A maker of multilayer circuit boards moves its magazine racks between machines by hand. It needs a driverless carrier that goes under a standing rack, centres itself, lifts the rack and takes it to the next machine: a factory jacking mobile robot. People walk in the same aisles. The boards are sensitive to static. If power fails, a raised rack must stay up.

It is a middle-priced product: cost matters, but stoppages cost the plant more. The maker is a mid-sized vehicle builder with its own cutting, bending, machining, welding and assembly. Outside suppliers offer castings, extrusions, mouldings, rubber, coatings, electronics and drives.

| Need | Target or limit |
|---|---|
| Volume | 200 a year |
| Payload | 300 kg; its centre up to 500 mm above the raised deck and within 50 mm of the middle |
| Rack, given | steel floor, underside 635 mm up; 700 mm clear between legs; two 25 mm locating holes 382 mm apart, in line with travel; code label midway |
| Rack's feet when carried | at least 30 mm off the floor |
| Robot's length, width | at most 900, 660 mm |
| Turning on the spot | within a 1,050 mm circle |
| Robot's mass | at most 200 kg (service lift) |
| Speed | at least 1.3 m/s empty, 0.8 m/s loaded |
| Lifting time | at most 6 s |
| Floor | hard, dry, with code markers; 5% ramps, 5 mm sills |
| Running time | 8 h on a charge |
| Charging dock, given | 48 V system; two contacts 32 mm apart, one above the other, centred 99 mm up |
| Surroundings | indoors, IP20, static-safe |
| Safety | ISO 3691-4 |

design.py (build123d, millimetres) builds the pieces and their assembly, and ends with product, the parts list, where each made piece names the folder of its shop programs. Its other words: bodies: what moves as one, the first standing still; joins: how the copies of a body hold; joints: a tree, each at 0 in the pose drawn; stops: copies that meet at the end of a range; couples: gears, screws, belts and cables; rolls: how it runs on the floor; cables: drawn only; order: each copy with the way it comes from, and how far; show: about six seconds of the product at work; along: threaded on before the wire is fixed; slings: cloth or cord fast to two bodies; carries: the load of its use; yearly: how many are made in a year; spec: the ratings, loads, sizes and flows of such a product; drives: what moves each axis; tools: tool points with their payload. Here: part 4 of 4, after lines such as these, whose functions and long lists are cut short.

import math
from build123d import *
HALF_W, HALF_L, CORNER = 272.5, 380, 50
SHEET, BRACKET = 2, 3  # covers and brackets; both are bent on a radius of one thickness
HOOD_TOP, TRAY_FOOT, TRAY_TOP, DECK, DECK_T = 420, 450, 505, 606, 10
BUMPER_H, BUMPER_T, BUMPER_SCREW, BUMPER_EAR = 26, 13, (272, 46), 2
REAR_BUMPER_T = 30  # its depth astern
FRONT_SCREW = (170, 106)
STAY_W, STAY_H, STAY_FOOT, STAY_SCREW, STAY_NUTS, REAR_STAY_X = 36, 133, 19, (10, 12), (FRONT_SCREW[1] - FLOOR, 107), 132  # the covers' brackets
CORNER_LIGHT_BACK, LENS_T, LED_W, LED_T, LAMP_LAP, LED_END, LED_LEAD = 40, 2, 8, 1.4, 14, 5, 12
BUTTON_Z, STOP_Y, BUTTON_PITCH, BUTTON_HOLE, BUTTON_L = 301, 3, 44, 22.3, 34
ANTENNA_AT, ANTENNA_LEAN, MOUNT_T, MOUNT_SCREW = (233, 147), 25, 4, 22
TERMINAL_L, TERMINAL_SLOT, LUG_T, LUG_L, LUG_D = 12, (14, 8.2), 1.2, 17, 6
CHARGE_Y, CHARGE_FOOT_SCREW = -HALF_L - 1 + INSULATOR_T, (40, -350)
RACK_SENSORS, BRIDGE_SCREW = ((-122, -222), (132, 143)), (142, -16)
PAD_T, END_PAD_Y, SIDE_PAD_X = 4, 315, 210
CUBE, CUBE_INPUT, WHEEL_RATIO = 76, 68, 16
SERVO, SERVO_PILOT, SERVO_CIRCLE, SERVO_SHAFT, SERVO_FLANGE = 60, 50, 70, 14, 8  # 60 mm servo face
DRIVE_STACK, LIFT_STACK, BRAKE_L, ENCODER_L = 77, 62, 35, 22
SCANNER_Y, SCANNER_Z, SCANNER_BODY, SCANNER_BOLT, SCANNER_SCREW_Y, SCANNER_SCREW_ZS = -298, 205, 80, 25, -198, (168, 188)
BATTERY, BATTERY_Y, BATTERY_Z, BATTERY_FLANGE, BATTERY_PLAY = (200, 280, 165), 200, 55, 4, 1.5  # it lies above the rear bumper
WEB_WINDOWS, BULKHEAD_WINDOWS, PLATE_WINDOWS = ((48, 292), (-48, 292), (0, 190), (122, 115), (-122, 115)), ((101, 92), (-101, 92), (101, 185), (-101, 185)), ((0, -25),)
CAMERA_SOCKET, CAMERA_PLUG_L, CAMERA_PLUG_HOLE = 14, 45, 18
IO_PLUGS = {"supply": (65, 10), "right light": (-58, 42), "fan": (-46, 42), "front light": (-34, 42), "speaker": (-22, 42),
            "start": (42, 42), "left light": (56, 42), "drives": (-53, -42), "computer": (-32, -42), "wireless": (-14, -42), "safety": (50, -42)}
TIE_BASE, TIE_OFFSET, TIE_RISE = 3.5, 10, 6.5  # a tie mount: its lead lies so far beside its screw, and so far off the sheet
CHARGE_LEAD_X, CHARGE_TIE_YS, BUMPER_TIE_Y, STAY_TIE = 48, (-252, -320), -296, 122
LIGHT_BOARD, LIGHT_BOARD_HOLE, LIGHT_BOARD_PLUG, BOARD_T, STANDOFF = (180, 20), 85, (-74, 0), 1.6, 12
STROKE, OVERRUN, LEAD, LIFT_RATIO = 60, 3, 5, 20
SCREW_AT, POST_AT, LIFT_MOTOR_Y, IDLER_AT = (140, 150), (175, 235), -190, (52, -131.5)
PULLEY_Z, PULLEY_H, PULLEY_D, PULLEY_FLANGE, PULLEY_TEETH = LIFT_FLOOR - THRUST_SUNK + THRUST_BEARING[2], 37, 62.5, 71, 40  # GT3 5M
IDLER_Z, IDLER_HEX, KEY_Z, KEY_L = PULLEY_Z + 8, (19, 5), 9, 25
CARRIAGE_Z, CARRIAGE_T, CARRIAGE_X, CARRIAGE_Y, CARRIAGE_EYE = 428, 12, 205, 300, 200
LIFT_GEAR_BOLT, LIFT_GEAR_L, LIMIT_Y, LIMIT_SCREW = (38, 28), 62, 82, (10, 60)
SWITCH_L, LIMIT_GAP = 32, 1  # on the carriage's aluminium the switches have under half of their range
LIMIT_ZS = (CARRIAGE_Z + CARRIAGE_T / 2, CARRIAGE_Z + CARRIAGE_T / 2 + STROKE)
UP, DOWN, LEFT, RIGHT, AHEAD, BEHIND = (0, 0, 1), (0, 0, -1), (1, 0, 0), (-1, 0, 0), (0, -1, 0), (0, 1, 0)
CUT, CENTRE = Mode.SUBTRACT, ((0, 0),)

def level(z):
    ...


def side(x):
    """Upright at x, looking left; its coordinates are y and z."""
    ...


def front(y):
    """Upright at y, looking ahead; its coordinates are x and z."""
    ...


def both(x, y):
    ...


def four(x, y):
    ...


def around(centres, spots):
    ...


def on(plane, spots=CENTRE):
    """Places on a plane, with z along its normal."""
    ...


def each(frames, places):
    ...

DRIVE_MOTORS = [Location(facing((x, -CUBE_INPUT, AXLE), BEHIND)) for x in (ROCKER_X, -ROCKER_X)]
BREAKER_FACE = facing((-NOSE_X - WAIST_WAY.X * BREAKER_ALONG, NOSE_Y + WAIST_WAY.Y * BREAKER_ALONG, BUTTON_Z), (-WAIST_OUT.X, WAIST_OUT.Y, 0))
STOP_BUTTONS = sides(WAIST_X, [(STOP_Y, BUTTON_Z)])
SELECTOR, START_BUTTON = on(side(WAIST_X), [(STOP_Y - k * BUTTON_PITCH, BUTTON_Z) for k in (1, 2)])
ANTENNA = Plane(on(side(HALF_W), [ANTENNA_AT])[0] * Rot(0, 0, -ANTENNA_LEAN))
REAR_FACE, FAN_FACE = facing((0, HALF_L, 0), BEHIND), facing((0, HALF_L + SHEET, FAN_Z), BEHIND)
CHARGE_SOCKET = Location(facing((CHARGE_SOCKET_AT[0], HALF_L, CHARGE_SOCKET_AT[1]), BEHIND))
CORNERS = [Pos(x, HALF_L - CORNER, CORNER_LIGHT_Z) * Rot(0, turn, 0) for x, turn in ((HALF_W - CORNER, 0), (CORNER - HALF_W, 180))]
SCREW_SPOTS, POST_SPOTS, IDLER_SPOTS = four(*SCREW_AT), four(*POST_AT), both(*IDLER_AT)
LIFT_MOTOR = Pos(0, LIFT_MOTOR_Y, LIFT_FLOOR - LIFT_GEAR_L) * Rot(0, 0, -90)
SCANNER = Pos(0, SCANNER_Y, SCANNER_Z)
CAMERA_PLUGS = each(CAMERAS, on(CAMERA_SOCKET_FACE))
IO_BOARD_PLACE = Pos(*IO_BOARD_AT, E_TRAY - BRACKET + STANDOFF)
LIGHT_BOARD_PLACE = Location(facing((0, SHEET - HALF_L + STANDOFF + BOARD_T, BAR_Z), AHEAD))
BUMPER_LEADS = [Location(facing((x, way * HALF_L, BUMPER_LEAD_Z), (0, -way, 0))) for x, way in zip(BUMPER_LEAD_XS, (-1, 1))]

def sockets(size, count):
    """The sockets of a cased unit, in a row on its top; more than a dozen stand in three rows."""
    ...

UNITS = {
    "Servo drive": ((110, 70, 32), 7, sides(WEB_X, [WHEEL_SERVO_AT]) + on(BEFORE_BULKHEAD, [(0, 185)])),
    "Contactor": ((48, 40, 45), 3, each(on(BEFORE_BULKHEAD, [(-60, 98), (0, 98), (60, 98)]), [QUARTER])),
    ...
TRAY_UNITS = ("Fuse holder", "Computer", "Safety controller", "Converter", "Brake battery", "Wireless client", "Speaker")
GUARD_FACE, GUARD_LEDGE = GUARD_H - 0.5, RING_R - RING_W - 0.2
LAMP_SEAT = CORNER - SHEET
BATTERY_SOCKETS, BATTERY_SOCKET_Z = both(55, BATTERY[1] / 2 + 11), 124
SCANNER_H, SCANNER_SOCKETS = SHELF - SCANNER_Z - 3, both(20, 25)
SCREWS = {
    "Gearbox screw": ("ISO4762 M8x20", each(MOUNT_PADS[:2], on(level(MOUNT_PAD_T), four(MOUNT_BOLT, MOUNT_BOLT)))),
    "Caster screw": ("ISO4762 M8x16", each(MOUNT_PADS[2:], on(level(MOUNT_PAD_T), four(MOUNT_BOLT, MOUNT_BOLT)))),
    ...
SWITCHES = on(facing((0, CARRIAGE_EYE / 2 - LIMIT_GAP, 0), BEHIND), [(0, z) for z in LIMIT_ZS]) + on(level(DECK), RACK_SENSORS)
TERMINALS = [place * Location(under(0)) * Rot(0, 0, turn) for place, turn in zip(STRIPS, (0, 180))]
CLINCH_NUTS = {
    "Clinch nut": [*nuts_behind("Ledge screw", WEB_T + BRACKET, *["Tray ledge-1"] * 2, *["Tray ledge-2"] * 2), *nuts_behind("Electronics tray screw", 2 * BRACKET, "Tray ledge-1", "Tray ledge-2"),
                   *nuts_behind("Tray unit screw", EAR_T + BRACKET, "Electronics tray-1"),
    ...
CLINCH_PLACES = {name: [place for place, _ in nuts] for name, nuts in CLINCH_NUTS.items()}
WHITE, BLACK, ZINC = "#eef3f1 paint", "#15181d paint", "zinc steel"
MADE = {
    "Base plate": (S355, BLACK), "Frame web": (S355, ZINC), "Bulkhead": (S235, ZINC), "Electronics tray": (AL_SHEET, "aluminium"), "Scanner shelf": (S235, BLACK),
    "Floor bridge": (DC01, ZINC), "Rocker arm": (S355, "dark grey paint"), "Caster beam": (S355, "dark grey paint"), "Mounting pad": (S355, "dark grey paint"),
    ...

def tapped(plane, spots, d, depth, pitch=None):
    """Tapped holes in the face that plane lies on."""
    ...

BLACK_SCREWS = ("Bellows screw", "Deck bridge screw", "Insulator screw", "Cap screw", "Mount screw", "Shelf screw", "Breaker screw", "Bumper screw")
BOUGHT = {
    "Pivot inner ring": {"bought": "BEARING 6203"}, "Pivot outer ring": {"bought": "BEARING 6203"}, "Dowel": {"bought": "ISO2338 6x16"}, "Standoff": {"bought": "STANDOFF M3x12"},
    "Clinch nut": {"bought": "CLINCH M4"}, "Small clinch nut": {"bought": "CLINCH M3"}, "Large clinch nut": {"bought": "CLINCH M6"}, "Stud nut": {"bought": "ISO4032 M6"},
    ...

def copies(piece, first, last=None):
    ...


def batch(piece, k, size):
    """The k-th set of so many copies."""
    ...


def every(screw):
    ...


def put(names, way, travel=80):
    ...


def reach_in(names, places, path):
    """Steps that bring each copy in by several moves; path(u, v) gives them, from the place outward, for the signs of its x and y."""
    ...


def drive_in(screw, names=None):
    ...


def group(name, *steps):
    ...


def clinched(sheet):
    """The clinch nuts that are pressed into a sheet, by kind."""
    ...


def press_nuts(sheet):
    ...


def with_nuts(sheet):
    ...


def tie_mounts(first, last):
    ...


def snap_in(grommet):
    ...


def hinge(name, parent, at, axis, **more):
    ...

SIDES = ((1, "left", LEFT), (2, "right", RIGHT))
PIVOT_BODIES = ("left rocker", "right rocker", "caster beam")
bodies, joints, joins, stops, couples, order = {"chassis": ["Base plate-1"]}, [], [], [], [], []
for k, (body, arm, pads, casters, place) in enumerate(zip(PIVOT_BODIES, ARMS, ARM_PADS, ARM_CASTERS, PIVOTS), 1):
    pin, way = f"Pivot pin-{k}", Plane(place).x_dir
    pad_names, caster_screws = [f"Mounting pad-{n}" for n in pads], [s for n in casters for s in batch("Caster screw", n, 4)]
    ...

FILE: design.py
bodies["deck"] = ["Carriage-1", "Deck-1", "Deck bridge-1", "Clamp frame-1", "Code camera-2", "Camera plug-2", "Camera window-1", *clinched("Deck bridge-1")["Clinch nut"],
                  *copies("Lead nut", 1, 4), *copies("Bushing", 1, 4), *copies("Deck column", 1, 6), *copies("Pad plug", 1, 6),
                  *copies("End pad", 1, 2), *copies("Side pad", 1, 2), *copies("Locating pin", 1, 2), *copies("Rack sensor", 1, 2), *copies("Switch nut", 3, 4), *copies("Camera screw", 3, 4),
                  *[s for name in ("Nut screw", "Bushing screw", "Column screw", "Bellows screw", "Deck bridge screw", "Deck screw", "Pin screw") for s in every(name)]]
joints.append({"name": "lift", "type": "slide", "on": "chassis", "moves": "deck", "at": (0, 0, CARRIAGE_Z), "axis": UP, "range": [-OVERRUN, STROKE + OVERRUN]})
stops += [{"joint": "lift", "at": -OVERRUN, "between": ["Bushing-1", "Post socket-1"]}, {"joint": "lift", "at": STROKE + OVERRUN, "between": ["Bushing-1", "Stop cap-1"]}]
for k, spot in enumerate(SCREW_SPOTS, 1):
    bodies[f"screw {k}"] = [f"{piece}-{k}" for piece in ("Lead screw", "Pulley", "Key", "Bearing spacer", "Thrust inner ring", "Locknut")]
    joints.append(hinge(f"screw {k}", "chassis", (*spot, PULLEY_Z), UP))
    couples.append({"follows": f"screw {k}", "drive": "lift", "ratio": -360 / LEAD, "between": [f"Lead screw-{k}", f"Lead nut-{k}"], "unit": True})
    order += [group(f"screw {k}", put([f"Lead screw-{k}", f"Lead nut-{k}"], UP), put(f"Key-{k}", LEFT), put(f"Pulley-{k}", DOWN), put(f"Bearing spacer-{k}", DOWN), put(f"Bearing housing-{k}", DOWN),
                    put(f"Bearing shim-{k}", DOWN), put([f"Thrust inner ring-{k}", f"Thrust outer ring-{k}"], DOWN), put(f"Locknut-{k}", DOWN)),
              group(f"post {k}", put(f"Post socket-{k}", UP), put(f"Guide post-{k}", UP), put(f"Post screw-{k}", DOWN))]
bodies["lift pulley"] = ["Lift gear output-1", "Pulley-5", "Key-5", "Pulley washer-1", "Pulley screw-1"]
bodies["lift rotor"] = ["Lift rotor-1", "Lift gear input-1", "Collar screw-3"]
joints += [hinge(name, "chassis", (0, LIFT_MOTOR_Y, PULLEY_Z), UP) for name in ("lift pulley", "lift rotor")]
couples += [{"follows": "lift pulley", "drive": "screw 3", "between": ["Pulley-5", "Pulley-3"], "belt": "Belt-1"},
            {"follows": "lift rotor", "drive": "lift pulley", "ratio": LIFT_RATIO, "between": ["Lift gear input-1", "Lift gear output-1"], "unit": True}]
for k, spot in enumerate(IDLER_SPOTS, 1):
    bodies[f"idler {k}"] = [f"Idler roller-{k}"]
    joints.append(hinge(f"idler {k}", "chassis", (*spot, IDLER_Z), UP))
    couples.append({"follows": f"idler {k}", "drive": "lift pulley", "between": [f"Idler roller-{k}", "Pulley-5"], "belt": "Belt-1", "crossed": True})

joins += [["Lift gear input-1", "Lift rotor-1", "clamp"], ["Shelf-1", "Front cover-1", "weld"], ["Panel backing-1", "Front cover-1", "weld"],
          ["Front panel-1", "Panel backing-1", "glue"], ["Light bar-1", "Panel backing-1", "glue"], ["Bellows-1", "Bellows frame-1", "glue"], ["Clamp frame-1", "Bellows-1", "glue"],
          ["Bumper-1", "Front skirt-1", "glue"], ["Rear bumper-1", "Rear skirt-1", "glue"], ["Camera window-1", "Deck-1", "glue"],
          ["Lead bush-1", "Front skirt-1", "press"], ["Lead bush-2", "Rear skirt-1", "press"], ["Plate grommet-1", "Top plate-1", "snap"]]
joins += [[f"{name}-{k}", sheet, "press"] for name, nuts in CLINCH_NUTS.items() for k, (_, sheet) in enumerate(nuts, 1)]
joins += [[grommet, "Bulkhead-1", "snap"] for grommet in copies("Bulkhead grommet", 1, len(BULKHEAD_WINDOWS))]
joins += [[dowel, "Base plate-1", "press"] for dowel in copies("Dowel", 1, 6)] + [[dowel, "Top plate-1", "press"] for dowel in copies("Dowel", 11, 12)]
joins += [[f"Pad plug-{k}", pad, "press"] for k, pad in enumerate([*copies("Side pad", 1, 2) * 2, "End pad-2", "End pad-1"], 1)]
joins += [[s, "Electronics tray-1", "press"] for s in copies("Standoff", 1, 6)] + [[s, "Panel backing-1", "press"] for s in copies("Standoff", 7, 8)]
for k in (1, 2):
    joins += [[grommet, f"Frame web-{k}", "snap"] for grommet in batch("Web grommet", k, len(WEB_WINDOWS))]
    joins += [[f"Trim ring-{k}", f"Wheel guard-{k}", "glue"], [f"Lamp backing-{k}", "Rear skirt-1", "weld"], [f"LED strip-{k}", f"Lamp backing-{k}", "glue"],
              [f"Corner light-{k}", "Rear skirt-1", "glue"], [f"End pad-{k}", "Deck-1", "glue"], [f"Side pad-{k}", "Deck-1", "glue"]]

NUTTED = ["Charge bracket-1", "Waist wall-1", "Left panel-1", "Right panel-1", *copies("Cover bracket", 1, 6), *[f"{sheet}-{k}" for sheet in ("Frame web", "Tray ledge", "Neck side", "Neck end") for k in (1, 2)]]
FITTED = {sheet: f"@{sheet.lower().replace('-', ' ')}" for sheet in NUTTED}
order += [group(FITTED[sheet][1:], with_nuts(sheet)) for sheet in NUTTED]
order += [group(f"{name} guard", put(f"Wheel guard-{k}", out), put(f"Trim ring-{k}", out)) for k, name, out in SIDES]
order += [group(f"{name} rail", with_nuts(f"Battery rail-{k}"), put(f"Battery stud-{k}", UP), put(f"Stud nut-{k}", DOWN)) for k, name, _ in SIDES]

# The chassis is wired from above while it is open. The lift follows without its hood, and is plugged in from the open sides; then come the covers,
# and only then hood, bellows and deck, so that a straight driver reaches every screw. The battery goes in just before the hood, through the rear door.
order += [
    group("frame", put("Bulkhead-1", UP), snap_in("Bulkhead grommet"), put(["Servo drive-3", *copies("Contactor", 1, 3)], AHEAD), put("Bus block-1", BEHIND), drive_in("Bulkhead unit screw"),
          put(FITTED["Frame web-1"], LEFT), put(FITTED["Frame web-2"], RIGHT), drive_in("Bulkhead screw"), snap_in("Web grommet"),
          put("Servo drive-1", LEFT), put(["Servo drive-2", "Brake chopper-1"], RIGHT), drive_in("Web unit screw")),
    group("floor camera", put("Floor bridge-1", UP), put("Code camera-1", DOWN), drive_in("Camera screw", batch("Camera screw", 1, 2))),
    group("electronics", with_nuts("Electronics tray-1"), put(copies("Standoff", 1, 6), DOWN), put([f"{name}-1" for name in (*TRAY_UNITS, "IO board")], UP),
          drive_in("Tray unit screw"), drive_in("Board screw", copies("Board screw", 1, 6))),
    group("scanner", with_nuts("Scanner shelf-1"), put(["Scanner-1", "Scanner window-1", "Scanner cap-1", "Scanner lamp-1"], UP), drive_in("Scanner screw"), tie_mounts(1, 5)),
    group("charging block", put("Insulator-1", AHEAD), put(copies("Charging strip", 1, 2), AHEAD), drive_in("Strip screw"), put(copies("Distance nut", 1, 2), BEHIND),
          drive_in("Terminal screw"), put(copies("Lug", 1, 2), BEHIND), put(copies("Terminal nut", 1, 2), BEHIND)),
    group("front skirt", with_nuts("Front skirt-1"), put("Lead bush-1", BEHIND), put("Bumper-1", AHEAD, 300)),
    group("rear skirt", put("Rear skirt-1", UP), put("Lamp backing-1", (-1, -1, 0)), put("Lamp backing-2", (1, -1, 0)), press_nuts("Rear skirt-1"), put("Lead bush-2", AHEAD), put("Rear bumper-1", BEHIND, 300),
          drive_in("Bumper screw"), [put(f"{piece}-{k}", (out[0], 1, 0)) for piece in ("LED strip", "Corner light") for k, _, out in SIDES]),
    group("front cover", put("Front cover-1", UP), put("Panel backing-1", BEHIND), put("Shelf-1", UP), press_nuts("Front cover-1"), put(copies("Standoff", 7, 8), AHEAD),
          put("Front panel-1", AHEAD), put("Light bar-1", AHEAD), put(["Light board-1", "Front camera-1"], BEHIND), drive_in("Board screw", copies("Board screw", 7, 8)), drive_in("Front camera screw")),
    group("rear cover", with_nuts("Rear cover-1"), put("Charging socket-1", BEHIND), put("Button nut-5", AHEAD), put("Antenna mount-1", LEFT), drive_in("Mount screw"), put("Antenna-1", LEFT), put("Antenna nut-1", RIGHT)),
    group("rear door", put("Rear door-1", UP), put("Fan-1", AHEAD), drive_in("Fan screw")),
    group("tray", put("Bellows tray-1", UP), reach_in(clinched("Bellows tray-1")["Small clinch nut"], CLINCH_PLACES["Small clinch nut"], lambda u, v: [(0, 0, -6), (-60 * u, -60 * v, 0), (0, 0, 40)])),
    group("carriage", put("Carriage-1", UP), put(copies("Deck column", 1, 6), UP), drive_in("Column screw")),
    group("deck camera", with_nuts("Deck bridge-1"), put("Code camera-2", UP, 140), drive_in("Camera screw", batch("Camera screw", 2, 2)), put("Camera plug-2", AHEAD, 40)),
    group("deck", put("Deck-1", UP), put("Camera window-1", DOWN), {"put": ["Bellows-1"], "in_place": "opened"},  # its cloth is pulled over the deck's edge
          put("Clamp frame-1", DOWN), drive_in("Bellows screw"), put("@deck camera", DOWN), drive_in("Deck bridge screw"),
          put(copies("Rack sensor", 1, 2), DOWN), put(copies("Switch nut", 3, 4), DOWN), put(copies("Locating pin", 1, 2), UP), drive_in("Pin screw")),
    group("lift", put("Top plate-1", UP), put(copies("Dowel", 11, 12), DOWN), snap_in("Plate grommet"), [put(f"@{name} {k}", UP) for name in ("screw", "post") for k in (1, 2, 3, 4)], drive_in("Housing screw"), drive_in("Socket screw"),
          put(["Lift gear case-1", "Lift gear input-1", "Lift gear output-1"], UP), drive_in("Lift gear screw"), put(["Lift motor-1", "Lift rotor-1"], DOWN),
          drive_in("Motor screw", batch("Motor screw", 3, 4)), put("Collar screw-3", LEFT, 45), put("Key-5", LEFT), put("Pulley-5", UP), put("Pulley washer-1", UP), drive_in("Pulley screw"),
          {"put": ["Belt-1"], "in_place": "wound"},  # it is endless, and is laid slack over the pulleys from above, with the four nuts set level
          put(copies("Idler spacer", 1, 2), UP), [put([f"Idler hub-{k}", f"Idler roller-{k}"], UP) for k in (1, 2)], drive_in("Idler screw"),
          put("Limit bracket-1", UP), drive_in("Limit bracket screw"), put(copies("Limit switch", 1, 2), BEHIND), put(copies("Switch nut", 1, 2), AHEAD),
          put("@carriage", UP, 160), put(copies("Bushing", 1, 4), UP, 120), drive_in("Bushing screw"), drive_in("Nut screw"), put(copies("Stop cap", 1, 4), UP), drive_in("Stop screw"),
          [put(FITTED[sheet], DOWN) for sheet in ("Waist wall-1", "Left panel-1", "Right panel-1", "Cover bracket-5", "Cover bracket-6")], drive_in("Panel screw"),
          drive_in("Cover bracket screw", copies("Cover bracket screw", 9, 12)), tie_mounts(8, 9), put("Breaker-1", -BREAKER_FACE.z_dir, 10), drive_in("Breaker screw"),
          put(["Stop button-1", "Stop mushroom-1"], LEFT), put(["Selector-1", "Start button-1"], LEFT), put(["Stop button-2", "Stop mushroom-2"], RIGHT),
          put(["Button nut-1", "Button nut-3", "Button nut-4"], RIGHT), put("Button nut-2", LEFT), put("Hood clip-1", UP), drive_in("Clip screw")),
    put("Base plate-1", UP), put("Drag strap-1", DOWN), *drive_in("Strap screw"), put(copies("Dowel", 1, 6) + copies("Buffer", 1, 6), UP),
    *[put(f"@{body}", UP, 200) for body in PIVOT_BODIES], *drive_in("Seat screw"), put("@floor camera", UP, 200), *drive_in("Floor bridge screw"), put("Camera plug-1", LEFT, 40), put("@frame", UP, 250), *drive_in("Web screw"),
    put(FITTED["Charge bracket-1"], UP), *drive_in("Charge bracket screw"), put("@charging block", AHEAD), *drive_in("Insulator screw"), *tie_mounts(6, 6), put("@scanner", UP, 200), *drive_in("Scanner shelf screw"),
    *[put(FITTED[sheet], UP) for sheet in copies("Cover bracket", 1, 4)], *drive_in("Cover bracket screw", copies("Cover bracket screw", 1, 8)), *tie_mounts(7, 7),
    *[put(f"@{name} rail", UP, 320) for _, name, _ in SIDES], *drive_in("Rail screw"), put(FITTED["Tray ledge-1"], RIGHT, 40), put(FITTED["Tray ledge-2"], LEFT, 40), *drive_in("Ledge screw"),
    put("@electronics", UP, 130), *drive_in("Electronics tray screw"), put("@front skirt", AHEAD, 350), put("@rear skirt", BEHIND, 350), *drive_in("Tab screw"),
    put("@lift", UP, 220), *drive_in("Top plate screw"), put("@front cover", AHEAD, 420), put("@rear cover", BEHIND, 370),
    *drive_in("Cover screw"), *drive_in("Shelf screw"), *drive_in("Cheek screw"), *[put(f"@{name} guard", out) for _, name, out in SIDES], *drive_in("Guard screw"),
    put("Battery-1", BEHIND, 360), *drive_in("Battery screw"), put("@rear door", BEHIND), *drive_in("Door screw"),
    put("Hood-1", UP, 260), *drive_in("Hood screw"), *[put(FITTED[sheet], UP, 260) for sheet in copies("Neck side", 1, 2) + copies("Neck end", 1, 2)], *drive_in("Neck screw"),
    put("@tray", UP, 160), *drive_in("Tray screw"), put("Bellows frame-1", UP, 120), *drive_in("Bellows frame screw"), put("@deck", UP, 160), *drive_in("Deck screw"),
    put(copies("End pad", 1, 2) + copies("Side pad", 1, 2), UP), put(copies("Pad plug", 1, 6), UP),
]


# ================================================================ cables
BEND, HARNESS_YS, HARNESS_ZS = 3.6, (LIMIT_Y - 10, 6 - CARRIAGE_EYE / 2), (CARRIAGE_Z - 16, CARRIAGE_Z - 6)  # radius over diameter; where the deck's cables are tied
POWER, SIGNAL, NETWORK, SAFETY, MOTOR = "red rubber", "grey rubber", "green rubber", "yellow rubber", "orange rubber"


def port(origin, way=UP):
    return Location(Plane(origin, z_dir=way))


def socket(unit, number=1, copy=1):
    size, count, places = UNITS[unit]
    return places[copy - 1] * Pos(*sockets(size, count)[number - 1], size[2] + 4)


def plug(name):
    return IO_BOARD_PLACE * Pos(*IO_PLUGS[name], BOARD_T)


def tail(place, length):
    """The back of a unit that looks along z."""
    return place * port((0, 0, -length), DOWN)


def motor_sockets(place, stack, way):
    """Power with brake, and feedback; the leads leave toward the motor's +x or -x."""
    brake = -SERVO_FLANGE - stack
    return [place * port((way * 11, SERVO / 2 + 6, brake), (way, 0, 0)), place * port((way * 8, SERVO / 2 + 5, brake - BRAKE_L - 11), (way, 0, 0))]


def run(d, start, moves, end):
    """Points and directions from port to port, with round bends. A move names the axes that change and their new values; a bare axis takes the far port's."""
    corners = [start.position]
    for move in moves.split(","):
        corner = list(corners[-1])
        for word in move.split():
            axis = "xyz".index(word[0])
            corner[axis] = float(word[1:]) if word[1:] else tuple(end.position)[axis]
        corners.append(Vector(corner))
    ways = [(b - a).normalized() for a, b in zip(corners, corners[1:])]
    points = [(corners[0], ways[0])]
    for corner, before, after in zip(corners[1:], ways, ways[1:]):
        half, radius = math.radians(before.get_angle(after)) / 2, BEND * d
        points += [(corner - before * radius * math.tan(half), before), (corner + (after - before).normalized() * radius * (1 / math.cos(half) - 1), (before + after).normalized()),
                   (corner + after * radius * math.tan(half), after)]
    return [*points, (corners[-1], ways[-1])]


def laid(d, finish, fixed, body=None, moving=()):
    return {"d": d, "finish": finish, "through": [[name, tuple(point), tuple(way)] for name, points in (("chassis", fixed), (body, moving)) for point, way in points]}


def cable(d, finish, start, moves, end):
    return laid(d, finish, run(d, start, moves, end))


def rocker_loop(d, finish, start, body, end):
    """A free half loop from a wheel's drive to its motor: the sockets lie 80 apart and move 17 each way, and it is over 150 long."""
    points = run(d, start, f"x{math.copysign(HALF_W - 27, start.position.X)}, y z, x", end)
    return laid(d, finish, points[:3], body, points[-3:])


def deck_loop(d, finish, start, below, x, above, end):
    """Tied to the limit bracket and to the edge of the carriage's window, with an S between them that straightens as the deck rises."""
    low, high = (port((x, y, z)) for y, z in zip(HARNESS_YS, HARNESS_ZS))
    return laid(d, finish, run(d, start, below, low), "deck", run(d, high, above, end))


BATTERY_PORTS = on(level(BATTERY_Z + BATTERY_SOCKET_Z), around([(0, BATTERY_Y)], BATTERY_SOCKETS))
BREAKER_PORTS = [tail(place, SHEET + 42) for place in on(BREAKER_FACE, [(0, -14), (0, 14)])]

SCANNER_PORTS = each([SCANNER], on(side(SCANNER_BODY / 2 + 8), SCANNER_SOCKETS))
CAMERA_PORTS = each(CAMERA_PLUGS, on(level(CAMERA_PLUG_L)))
STRIP_PORTS = each(TERMINALS, [port((LUG_L, 0, TERMINAL_L + LUG_D / 2), LEFT)])
LED_PORTS = each(CORNERS, [port((LED_LEAD - CORNER_LIGHT_BACK, LAMP_SEAT, 0), AHEAD)])
START_PORTS, SELECTOR_PORTS, SOCKET_PORTS, LEFT_STOP, RIGHT_STOP = ([tail(button * Pos(*spot), BUTTON_L) for spot in spots] for button, spots in (
    (START_BUTTON, both(5, 0)), (SELECTOR, four(5, 5)), (CHARGE_SOCKET, both(5, 0)), *[(button, [*CENTRE, *both(6, -4)]) for button in STOP_BUTTONS]))
SHELF_RUN, BRACKET_RUN, STAY_RUN = SCANNER_Z - BRACKET - TIE_RISE, CHARGE_Y + BRACKET + TIE_RISE, HALF_L - SHEET - BRACKET - TIE_RISE  # where the tie mounts hold their leads
CORNER_RUN, REAR_RUN = FRONT_SCREW[0] + TIE_OFFSET, REAR_STAY_X - TIE_OFFSET
LIGHT_PORT, FAN_PORT, ANTENNA_PORT = tail(LIGHT_BOARD_PLACE * Pos(*LIGHT_BOARD_PLUG), 0), tail(on(FAN_FACE, [(36, 25)])[0], SHEET + 25), tail(Location(ANTENNA), 16 - MOUNT_T)
LEFT_MOTOR, RIGHT_MOTOR, LIFT_MOTOR_PORTS = motor_sockets(DRIVE_MOTORS[0], DRIVE_STACK, -1), motor_sockets(DRIVE_MOTORS[1], DRIVE_STACK, 1), motor_sockets(LIFT_MOTOR, LIFT_STACK, -1)

# Rails. 48 V live: the battery, 100 A peak, through the 80 A fuse and the 63 A breaker to the bus block. Its ways to and from the contactors have no fuse of their own.
#   48 V switched: from the live bus through contactors 1 and 2 in series; 43 A rated, 100 A for 2 s. Each drive has a 40 A fuse (16 A rated, 48 A for 2 s), the chopper 25 A.
#   48 V charge: the two strips, 20 A, through contactor 3 and a 30 A fuse. The hand charger, 20 A on a socket of 30 A, has a 25 A fuse and no contactor, so it wakes a flat battery.
#   24 V: the converter, 8 A, behind a 10 A fuse, to the brake battery and the IO board (6 A fuse, 3.8 A drawn). There each plug has a fuse of its own:
#   2 A for computer and drives, 1 A for the safety controller, 0.5 A for the wireless client, 0.2 A for each other. 3.3 V: on the IO board, 0.1 A.
# Motors. Drives 1, 2 and 3 (20 A, 50 A peak) run the left wheel, the right wheel and the lift; each feeds its motor and its 24 V brake
#   by the orange cable and reads its encoder by the green one. The grey chain brings them CAN, STO and 24 V, and ends at the battery's BMS.
# Stopping. Both stop buttons, both bumpers and the scanner's OSSD pair go to the safety controller by yellow cables. Each stop is of category 1 (SS1): the motors
#   brake, into the battery or the chopper, and the controller watches the ramp. At rest, after 1.8 s, or at once if the ramp is missed, it drops the two STO lines,
#   and the holding brakes close. After the scanner the robot goes on by itself, 2 s after the field is clear. A stop button or a bumper also opens
#   contactors 1 and 2, and latches: the start button's second contact, on its own yellow cable to the reset input, frees it if both mirror contacts have closed.
#   The hand charger's plug opens the socket's two pilot contacts, on their own yellow cable: that stop latches in the same way, and can't be reset with the plug in.
# Empty or loaded. Both limit switches and both rack sensors are two-channel, and go straight to the safety controller, which feeds them. The robot counts as empty
#   only while the lower switch sees the carriage, the upper one doesn't, and neither rack sensor sees a rack's steel floor; a fault or a cut lead counts as loaded.
# Speed. The wheel drives pass their encoders' signals on to the safety controller, which watches speed, ramp and the sideways acceleration in curves.
#   Empty: 1.5 m/s, up at 0.5 m/s2, down at 1, sideways 0.8. Loaded: 1 m/s, up at 0.3 m/s2, down at 0.6, sideways 0.3 (0.55 m/s in a curve of 1 m).
#   If all power fails, each holding brake takes 95 J empty and 118 J loaded.
# Load. 300 kg, with its centre up to 500 over the raised deck and within 50 of the middle between the pins. The drive wheels carry 43% of the weight.
#   At the worst offset a loaded stop in a curve needs a friction of 0.28 and leaves 210 N on every wheel; the front casters lift at 1.1 m/s2 (1.5 if centred),
#   against 0.8 when it starts up a slope of 5%. A step of 5 needs a friction of 0.51.
# Fields. By load, speed and turn the controller picks the scanner's field, on the scanner's yellow cable. From the scanner's axis each covers the ramp and a tenth for wear,
#   0.13 s of response, 95 to the bumper, 65 of measuring error and 150 for a foot: 1.8 m empty at 1.5 m/s (1.74 needed), 1.4 m loaded at 1 m/s (1.36), 0.5 m at 0.3 m/s (0.43).
#   They reach 0.35 m past each side, which covers the tail's swing in curves of 0.5 m and more. The computer asks by its green cable for the narrow field between
#   a rack's legs, given under 0.3 m/s, and for the docking field. The controller closes contactor 3 only at rest in the dock, and reads its mirror contact.
# Bumpers. Each switches after 3 and gives 60% of its depth; its stop takes 50 ms and then 1 m/s2 at the wheels. Astern, 0.1 m/s: 13 of the rear bumper's 18, and the door's
#   screws lie 26 behind its face. Docking, 0.05 m/s: 6.8 of 7.8. On the spot and in curves under 0.5 m, 0.035 m/s at the wheels: 7.3 of 7.8 at the rear corners.
# Pushing by hand. The brake battery reaches the release inputs of drives 1 and 2 through four contacts in series: the safety controller's standstill contact,
#   the third NC contact of each stop button, and the selector, which springs back unless it is held. The controller holds its contact open in automatic running,
#   and lets it close only at rest with the torque off; it opens it again above 0.3 m/s, or for a bumper. On the move the selector's NC contact only asks for an SS1 stop.
#   With the main battery flat that contact rests closed; letting go of the selector, or either stop button, still closes the brakes.
# IO board. Inputs: the start button and the safety controller's state. Outputs, short-circuit proof: light board, two LED strips, start lamp, fan, speaker.
#   Each has its own grey cable and plug.
# Computer. Green cables bring the scanner's data, the three cameras, which it also feeds, the wireless client, and the lift's and the rack's switches
#   from the safety controller; the antenna hangs on the client.
# Routes. Only the wheel motors' own loops come within 15 of the running gear's sweep. The charging leads and the front bumper's cross over the caster beam on tie mounts
#   under the scanner shelf; the rear bumper's and the corner lights' rise on tie mounts at the rear cover's brackets.
# Both poles lie in one flat twin, drawn round; the minus core runs on past fuse and contactors, and the leads to the strips are single cores
# Each lead ends in a locking plug or a lug, and is tied every 150 to the sheet beside it; the other ties, and all plugs but the code cameras', are left out
cables = [
    # 48 V, flat twin: 10 mm2 as far as the switched bus, then 6 mm2 to the drives and the strips, and 2.5 mm2 to the rest
    cable(6, POWER, BATTERY_PORTS[0], "z212, y356 z236, z264, x z296, z324, y, z", socket("Fuse holder", 2)),
    cable(6, POWER, socket("Fuse holder", 1), "z292, y112, x0, x-36 z276, x-121, y-24, y-68 z, y-122, x y", BREAKER_PORTS[1]),
    cable(6, POWER, BREAKER_PORTS[0], "x-121 y-122, y-36, z224, y20, x, z, y", socket("Bus block", 10)),
    cable(6, POWER, socket("Bus block", 8), "y24, x-104, z44, x, y-120, z, y", socket("Contactor", 2)),
    cable(6, POWER, socket("Contactor", 1), "y-116, x, y", socket("Contactor", 1, 2)),
    cable(6, POWER, socket("Contactor", 2, 2), "y-124, x-92, y28, x, z, y", socket("Bus block", 7)),
    cable(5, POWER, socket("Bus block", 1), "y16, z, x204, y, x", socket("Servo drive", 3)),
    cable(5, POWER, socket("Bus block", 11), "y16, z, x-208, y, x", socket("Servo drive", 5, 2)),
    cable(5, POWER, socket("Bus block", 6), "y32, x-92, z, y-108, x, y", socket("Servo drive", 3, 3)),
    cable(5, POWER, socket("Bus block", 3), "y20, x100, z, y-116, x, y", socket("Contactor", 2, 3)),
    cable(5, POWER, socket("Contactor", 1, 3), f"y-144, x{CHARGE_LEAD_X} z{SHELF_RUN}, y-348, z150, y z, x", STRIP_PORTS[0]),
    cable(5, POWER, socket("Bus block", 4), f"y28, z92, x-72, y-24, z44, y-144, x{-CHARGE_LEAD_X} z{SHELF_RUN}, y-348, z118, y z, x", STRIP_PORTS[1]),
    cable(4, POWER, socket("Bus block", 2), "y12, z220, x112, y320, x, z, y", SOCKET_PORTS[0]),
    cable(4, POWER, socket("Bus block", 9), "y16, x-128, z, x-192, y, x", socket("Brake chopper")),
    cable(4, POWER, socket("Bus block", 5), "y12, z172, y-28, x, z300, y, z", socket("Converter", 1)),
    # Motors: 4 x 2.5 mm2 with the brake pair, and screened feedback
    rocker_loop(7, MOTOR, socket("Servo drive", 2), "left rocker", LEFT_MOTOR[0]),
    rocker_loop(5, NETWORK, socket("Servo drive", 1), "left rocker", LEFT_MOTOR[1]),
    rocker_loop(7, MOTOR, socket("Servo drive", 6, 2), "right rocker", RIGHT_MOTOR[0]),
    rocker_loop(5, NETWORK, socket("Servo drive", 7, 2), "right rocker", RIGHT_MOTOR[1]),
    cable(7, MOTOR, socket("Servo drive", 6, 3), "y-96, x y-156 z, y", LIFT_MOTOR_PORTS[0]),
    cable(5, NETWORK, socket("Servo drive", 7, 3), "y-112, x y-156 z, y", LIFT_MOTOR_PORTS[1]),
    # CAN, STO and 24 V from drive to drive, and on to the battery
    cable(5, SIGNAL, plug("drives"), "z280, x-144, z236, y, x-204, z, x", socket("Servo drive", 3, 2)),
    cable(5, SIGNAL, socket("Servo drive", 4, 2), "x-204, z152, x-164, x-140 z124, x-116, x-88 y-104, x, z, y", socket("Servo drive", 1, 3)),
    cable(5, SIGNAL, socket("Servo drive", 2, 3), "y-104, z128, x68, x96 y, x140, x z152, x204, z, x", socket("Servo drive", 4)),
    cable(4, SIGNAL, socket("Servo drive", 5), "x200, z236, x148, y220, y240 z228, y260, x, y, z", BATTERY_PORTS[1]),
    # Brake release: from its battery through the standstill contact, both stop buttons and the selector
    cable(3, POWER, socket("Converter", 3), "z296, x, z", socket("Brake battery", 1)),
    cable(3, POWER, socket("Brake battery", 2), "z316, y150, x y180, y, z", socket("Safety controller", 15)),
    cable(3, POWER, socket("Safety controller", 16), "z320, y132, x-188, y64, y40 z, y, x", RIGHT_STOP[2]),
    cable(3, POWER, RIGHT_STOP[1], "x-176, y-60, x176, y, x", LEFT_STOP[2]),
    cable(3, POWER, LEFT_STOP[1], "x168, z328, y, z, x", SELECTOR_PORTS[0]),
    cable(3, POWER, SELECTOR_PORTS[2], "x192, z236, x196 z220, z, y, x", socket("Servo drive", 7)),
    cable(3, POWER, SELECTOR_PORTS[3], "x192, z, y-24, x-200, y, x", socket("Servo drive", 1, 2)),
    # 24 V and the IO board
    cable(4, POWER, socket("Converter", 2), "z300, y, x, z", plug("supply")),
    cable(4, SIGNAL, plug("computer"), "z, x z308, z332, y, z", socket("Computer", 2)),
    cable(4, SIGNAL, plug("safety"), "z276, y z304, z328, x, z", socket("Safety controller", 2)),
    cable(3, SIGNAL, plug("wireless"), "z288, x-28, y, x, z", socket("Wireless client", 1)),
    cable(3, SIGNAL, plug("speaker"), "z284, y64, x y44, y, z", socket("Speaker")),
    cable(3, SIGNAL, plug("fan"), "z, x, y", FAN_PORT),
    cable(3, SIGNAL, plug("front light"), "z288, y240, x y220, y-44, z, y", LIGHT_PORT),
    cable(3, SIGNAL, plug("left light"), f"z276, x{CORNER_RUN}, y{STAY_RUN}, z156, x y366 z124, z, y", LED_PORTS[0]),
    cable(3, SIGNAL, plug("right light"), f"z276, x{-CORNER_RUN}, y{STAY_RUN}, z156, x y366 z124, z, y", LED_PORTS[1]),
    cable(4, SIGNAL, plug("start"), "z280, x136, y128, x156 y100, y20, y-8 z, y, x", START_PORTS[0]),
    # Stop circuit: stop buttons, reset, brake release, scanner, bumpers and the charger's pilot; contactors; wheel encoders; and the computer's requests
    cable(4, SAFETY, socket("Safety controller", 10), "z308, x148, y168, y148 z, y, x", LEFT_STOP[0]),
    cable(4, SAFETY, socket("Safety controller", 1), "z308, y176, y144 z280, y120, x-152, y72, y44 z, y, x", RIGHT_STOP[0]),
    cable(3, SAFETY, socket("Safety controller", 8), "z324, x148, y, z, x", START_PORTS[1]),
    cable(3, SAFETY, socket("Safety controller", 9), "z332, y, z, x", SELECTOR_PORTS[1]),
    cable(5, SAFETY, socket("Safety controller", 7), "z312, x128, z256, y-156, y-192 z, y, x", SCANNER_PORTS[0]),
    cable(3, SAFETY, socket("Safety controller", 13), f"z304, x144, z236, y-160, y-196 z248, y-224, x, z{SHELF_RUN}, y{BRACKET_RUN}, z, y", BUMPER_LEADS[0]),
    cable(3, SAFETY, socket("Safety controller", 21), f"z304, x{REAR_RUN} y352, z200, y{STAY_RUN} z176, z136, x116 y352 z104, z, x y366, y", BUMPER_LEADS[1]),
    cable(3, SAFETY, socket("Safety controller", 14), "z300, x128 y334, x, z, y", SOCKET_PORTS[1]),
    cable(3, SAFETY, socket("Safety controller", 4), "z304, x52, z276, y8, x, y-52, z136, y-112, z, y", socket("Contactor", 3)),
    cable(3, SAFETY, socket("Safety controller", 5), "z304, x52, z272, y-112, z, x, y", socket("Contactor", 3, 2)),
    cable(3, SAFETY, socket("Safety controller", 11), "z308, y240, x100 y224, y196, z244, y-48, z, y-112, x, y", socket("Contactor", 3, 3)),
    cable(4, SAFETY, socket("Safety controller", 12), "z308, x144, z244, y, x200, z, x", socket("Servo drive", 6)),
    cable(4, SAFETY, socket("Safety controller", 6), "z308, y232, x36, z256, x-144, y, x-200, z, x", socket("Servo drive", 2, 2)),
    cable(4, NETWORK, socket("Safety controller", 3), "z308, x, y, z", socket("Computer", 7)),
    # Empty or loaded: limit switches and rack sensors
    cable(3, SAFETY, socket("Safety controller", 17), "z328, y28, x, z364, y50 z392, z, y", tail(SWITCHES[0], SWITCH_L + 4)),
    cable(3, SAFETY, socket("Safety controller", 18), "z332, y20, x8, z364, y44 z400, z440, x z470, z, y", tail(SWITCHES[1], SWITCH_L + 4)),
    deck_loop(3, SAFETY, socket("Safety controller", 19), "z336, y12, x, z368, y, z", -23, "z448, x-88, y, x, z", tail(SWITCHES[2], SWITCH_L + 4)),
    deck_loop(3, SAFETY, socket("Safety controller", 20), "z336, x, y32, z364, y, z", 20, "z448, x, y108, z552, y, z", tail(SWITCHES[3], SWITCH_L + 4)),
    # Network, cameras and radio
    cable(4, NETWORK, socket("Computer", 1), "z304, y-32, z156, y, x88, z, x", CAMERA_PORTS[0]),
    cable(3, NETWORK, socket("Computer", 3), "z300, y104, z276, x-68, y-44, z216, y-344, x, z, y", socket("Front camera")),
    deck_loop(4, NETWORK, socket("Computer", 4), "z332, y, x y52, y32, z364, y, z", -15, "z432, x z458, z, y", CAMERA_PORTS[1]),
    cable(4, NETWORK, socket("Computer", 5), "z308, x56, z240, x120, y-268, y-292 z, y, x", SCANNER_PORTS[1]),
    cable(4, NETWORK, socket("Computer", 6), "z304, y, x, z", socket("Wireless client", 2)),
    cable(3, SIGNAL, socket("Wireless client", 3), "z288, y76, x152, x236 y160, y, z, x", ANTENNA_PORT),
]

PAYLOAD, GEARING, SCREWING = 300, 0.92, 0.35  # kg; the efficiency of a gearbox, and of belt and lead screws
WHEEL_TORQUE, LIFT_FORCE = round(1.91 * WHEEL_RATIO * GEARING), round(1.27 * LIFT_RATIO * GEARING * SCREWING * 2 * math.pi / LEAD) * 1000
# The lift's drive limits its current to 7500 N. Of the belt's 700 N, that takes 536, the rated 5000 N take 357, and a lift of 300 kg 225.
FINE_THREADS = {"Deck": {"threads": tapped(level(DECK_T), RACK_SENSORS, 12, DECK_T, 1)}, "Limit bracket": {"threads": tapped(front(LIMIT_Y - BRACKET), [(0, z) for z in LIMIT_ZS], 12, BRACKET, 1)}}
product = {
    "name": "Jacking mobile robot, 300 kg",
    "yearly": 200,
    "pieces": {**{name: {"folder": name.lower().replace(" ", "_"), "material": material, "finish": finish, **FINE_THREADS.get(name, {})} for name, (material, finish) in MADE.items()},
               **{name: {"bought": standard, "finish": "blackened steel" if name in BLACK_SCREWS or "4762" in standard else ZINC} for name, (standard, _) in SCREWS.items()}, **BOUGHT},
    "bodies": bodies,
    "joins": joins,
    "joints": joints,
    "stops": stops,
    "couples": couples,
    "slings": [["Bellows-1", "chassis", "deck"]],
    "rolls": {"along": AHEAD, "wheels": [["left wheel", "Tyre-1"], ["right wheel", "Tyre-2"], *[[f"caster {n}", f"Caster wheels-{n}"] for n in (1, 2, 3, 4)]]},
    "drives": [*[{"joint": f"{name} wheel", "by": [f"Wheel motor-{k}", f"Wheel rotor-{k}"], "rated": WHEEL_TORQUE, "peak": 3 * WHEEL_TORQUE, "speed": 3000 * 6 / WHEEL_RATIO, "brake": True} for k, name, _ in SIDES],
               {"joint": "lift", "by": ["Lift motor-1", "Lift rotor-1"], "rated": 0.5 * LIFT_FORCE, "peak": 0.75 * LIFT_FORCE, "speed": 3000 / 60 / LIFT_RATIO * LEAD, "brake": True}],
    "tools": [{"on": "Deck-1", "at": (0, 0, DECK + PAD_T), "payload_kg": PAYLOAD}],
    "carries": [{"on": copies("End pad", 1, 2) + copies("Side pad", 1, 2), "newtons": round(PAYLOAD * 9.81)}],
    "cables": cables,
    "order": order,
    "show": [{"move": {"roll": 500}, "seconds": 1.5}, {"move": {"lift": STROKE}, "seconds": 2}, {"move": {"roll": 0}, "seconds": 1.5}, {"move": {"lift": 0}, "seconds": 2}],
    "spec": {"grams": 170000, "size": [2 * (HALF_W + GUARD_FACE + SHEET), 2 * HALF_L + BUMPER_T + REAR_BUMPER_T, DECK + 18], "volts": 48, "watts": 150, "run_hours": 8, "ip": 20},
}
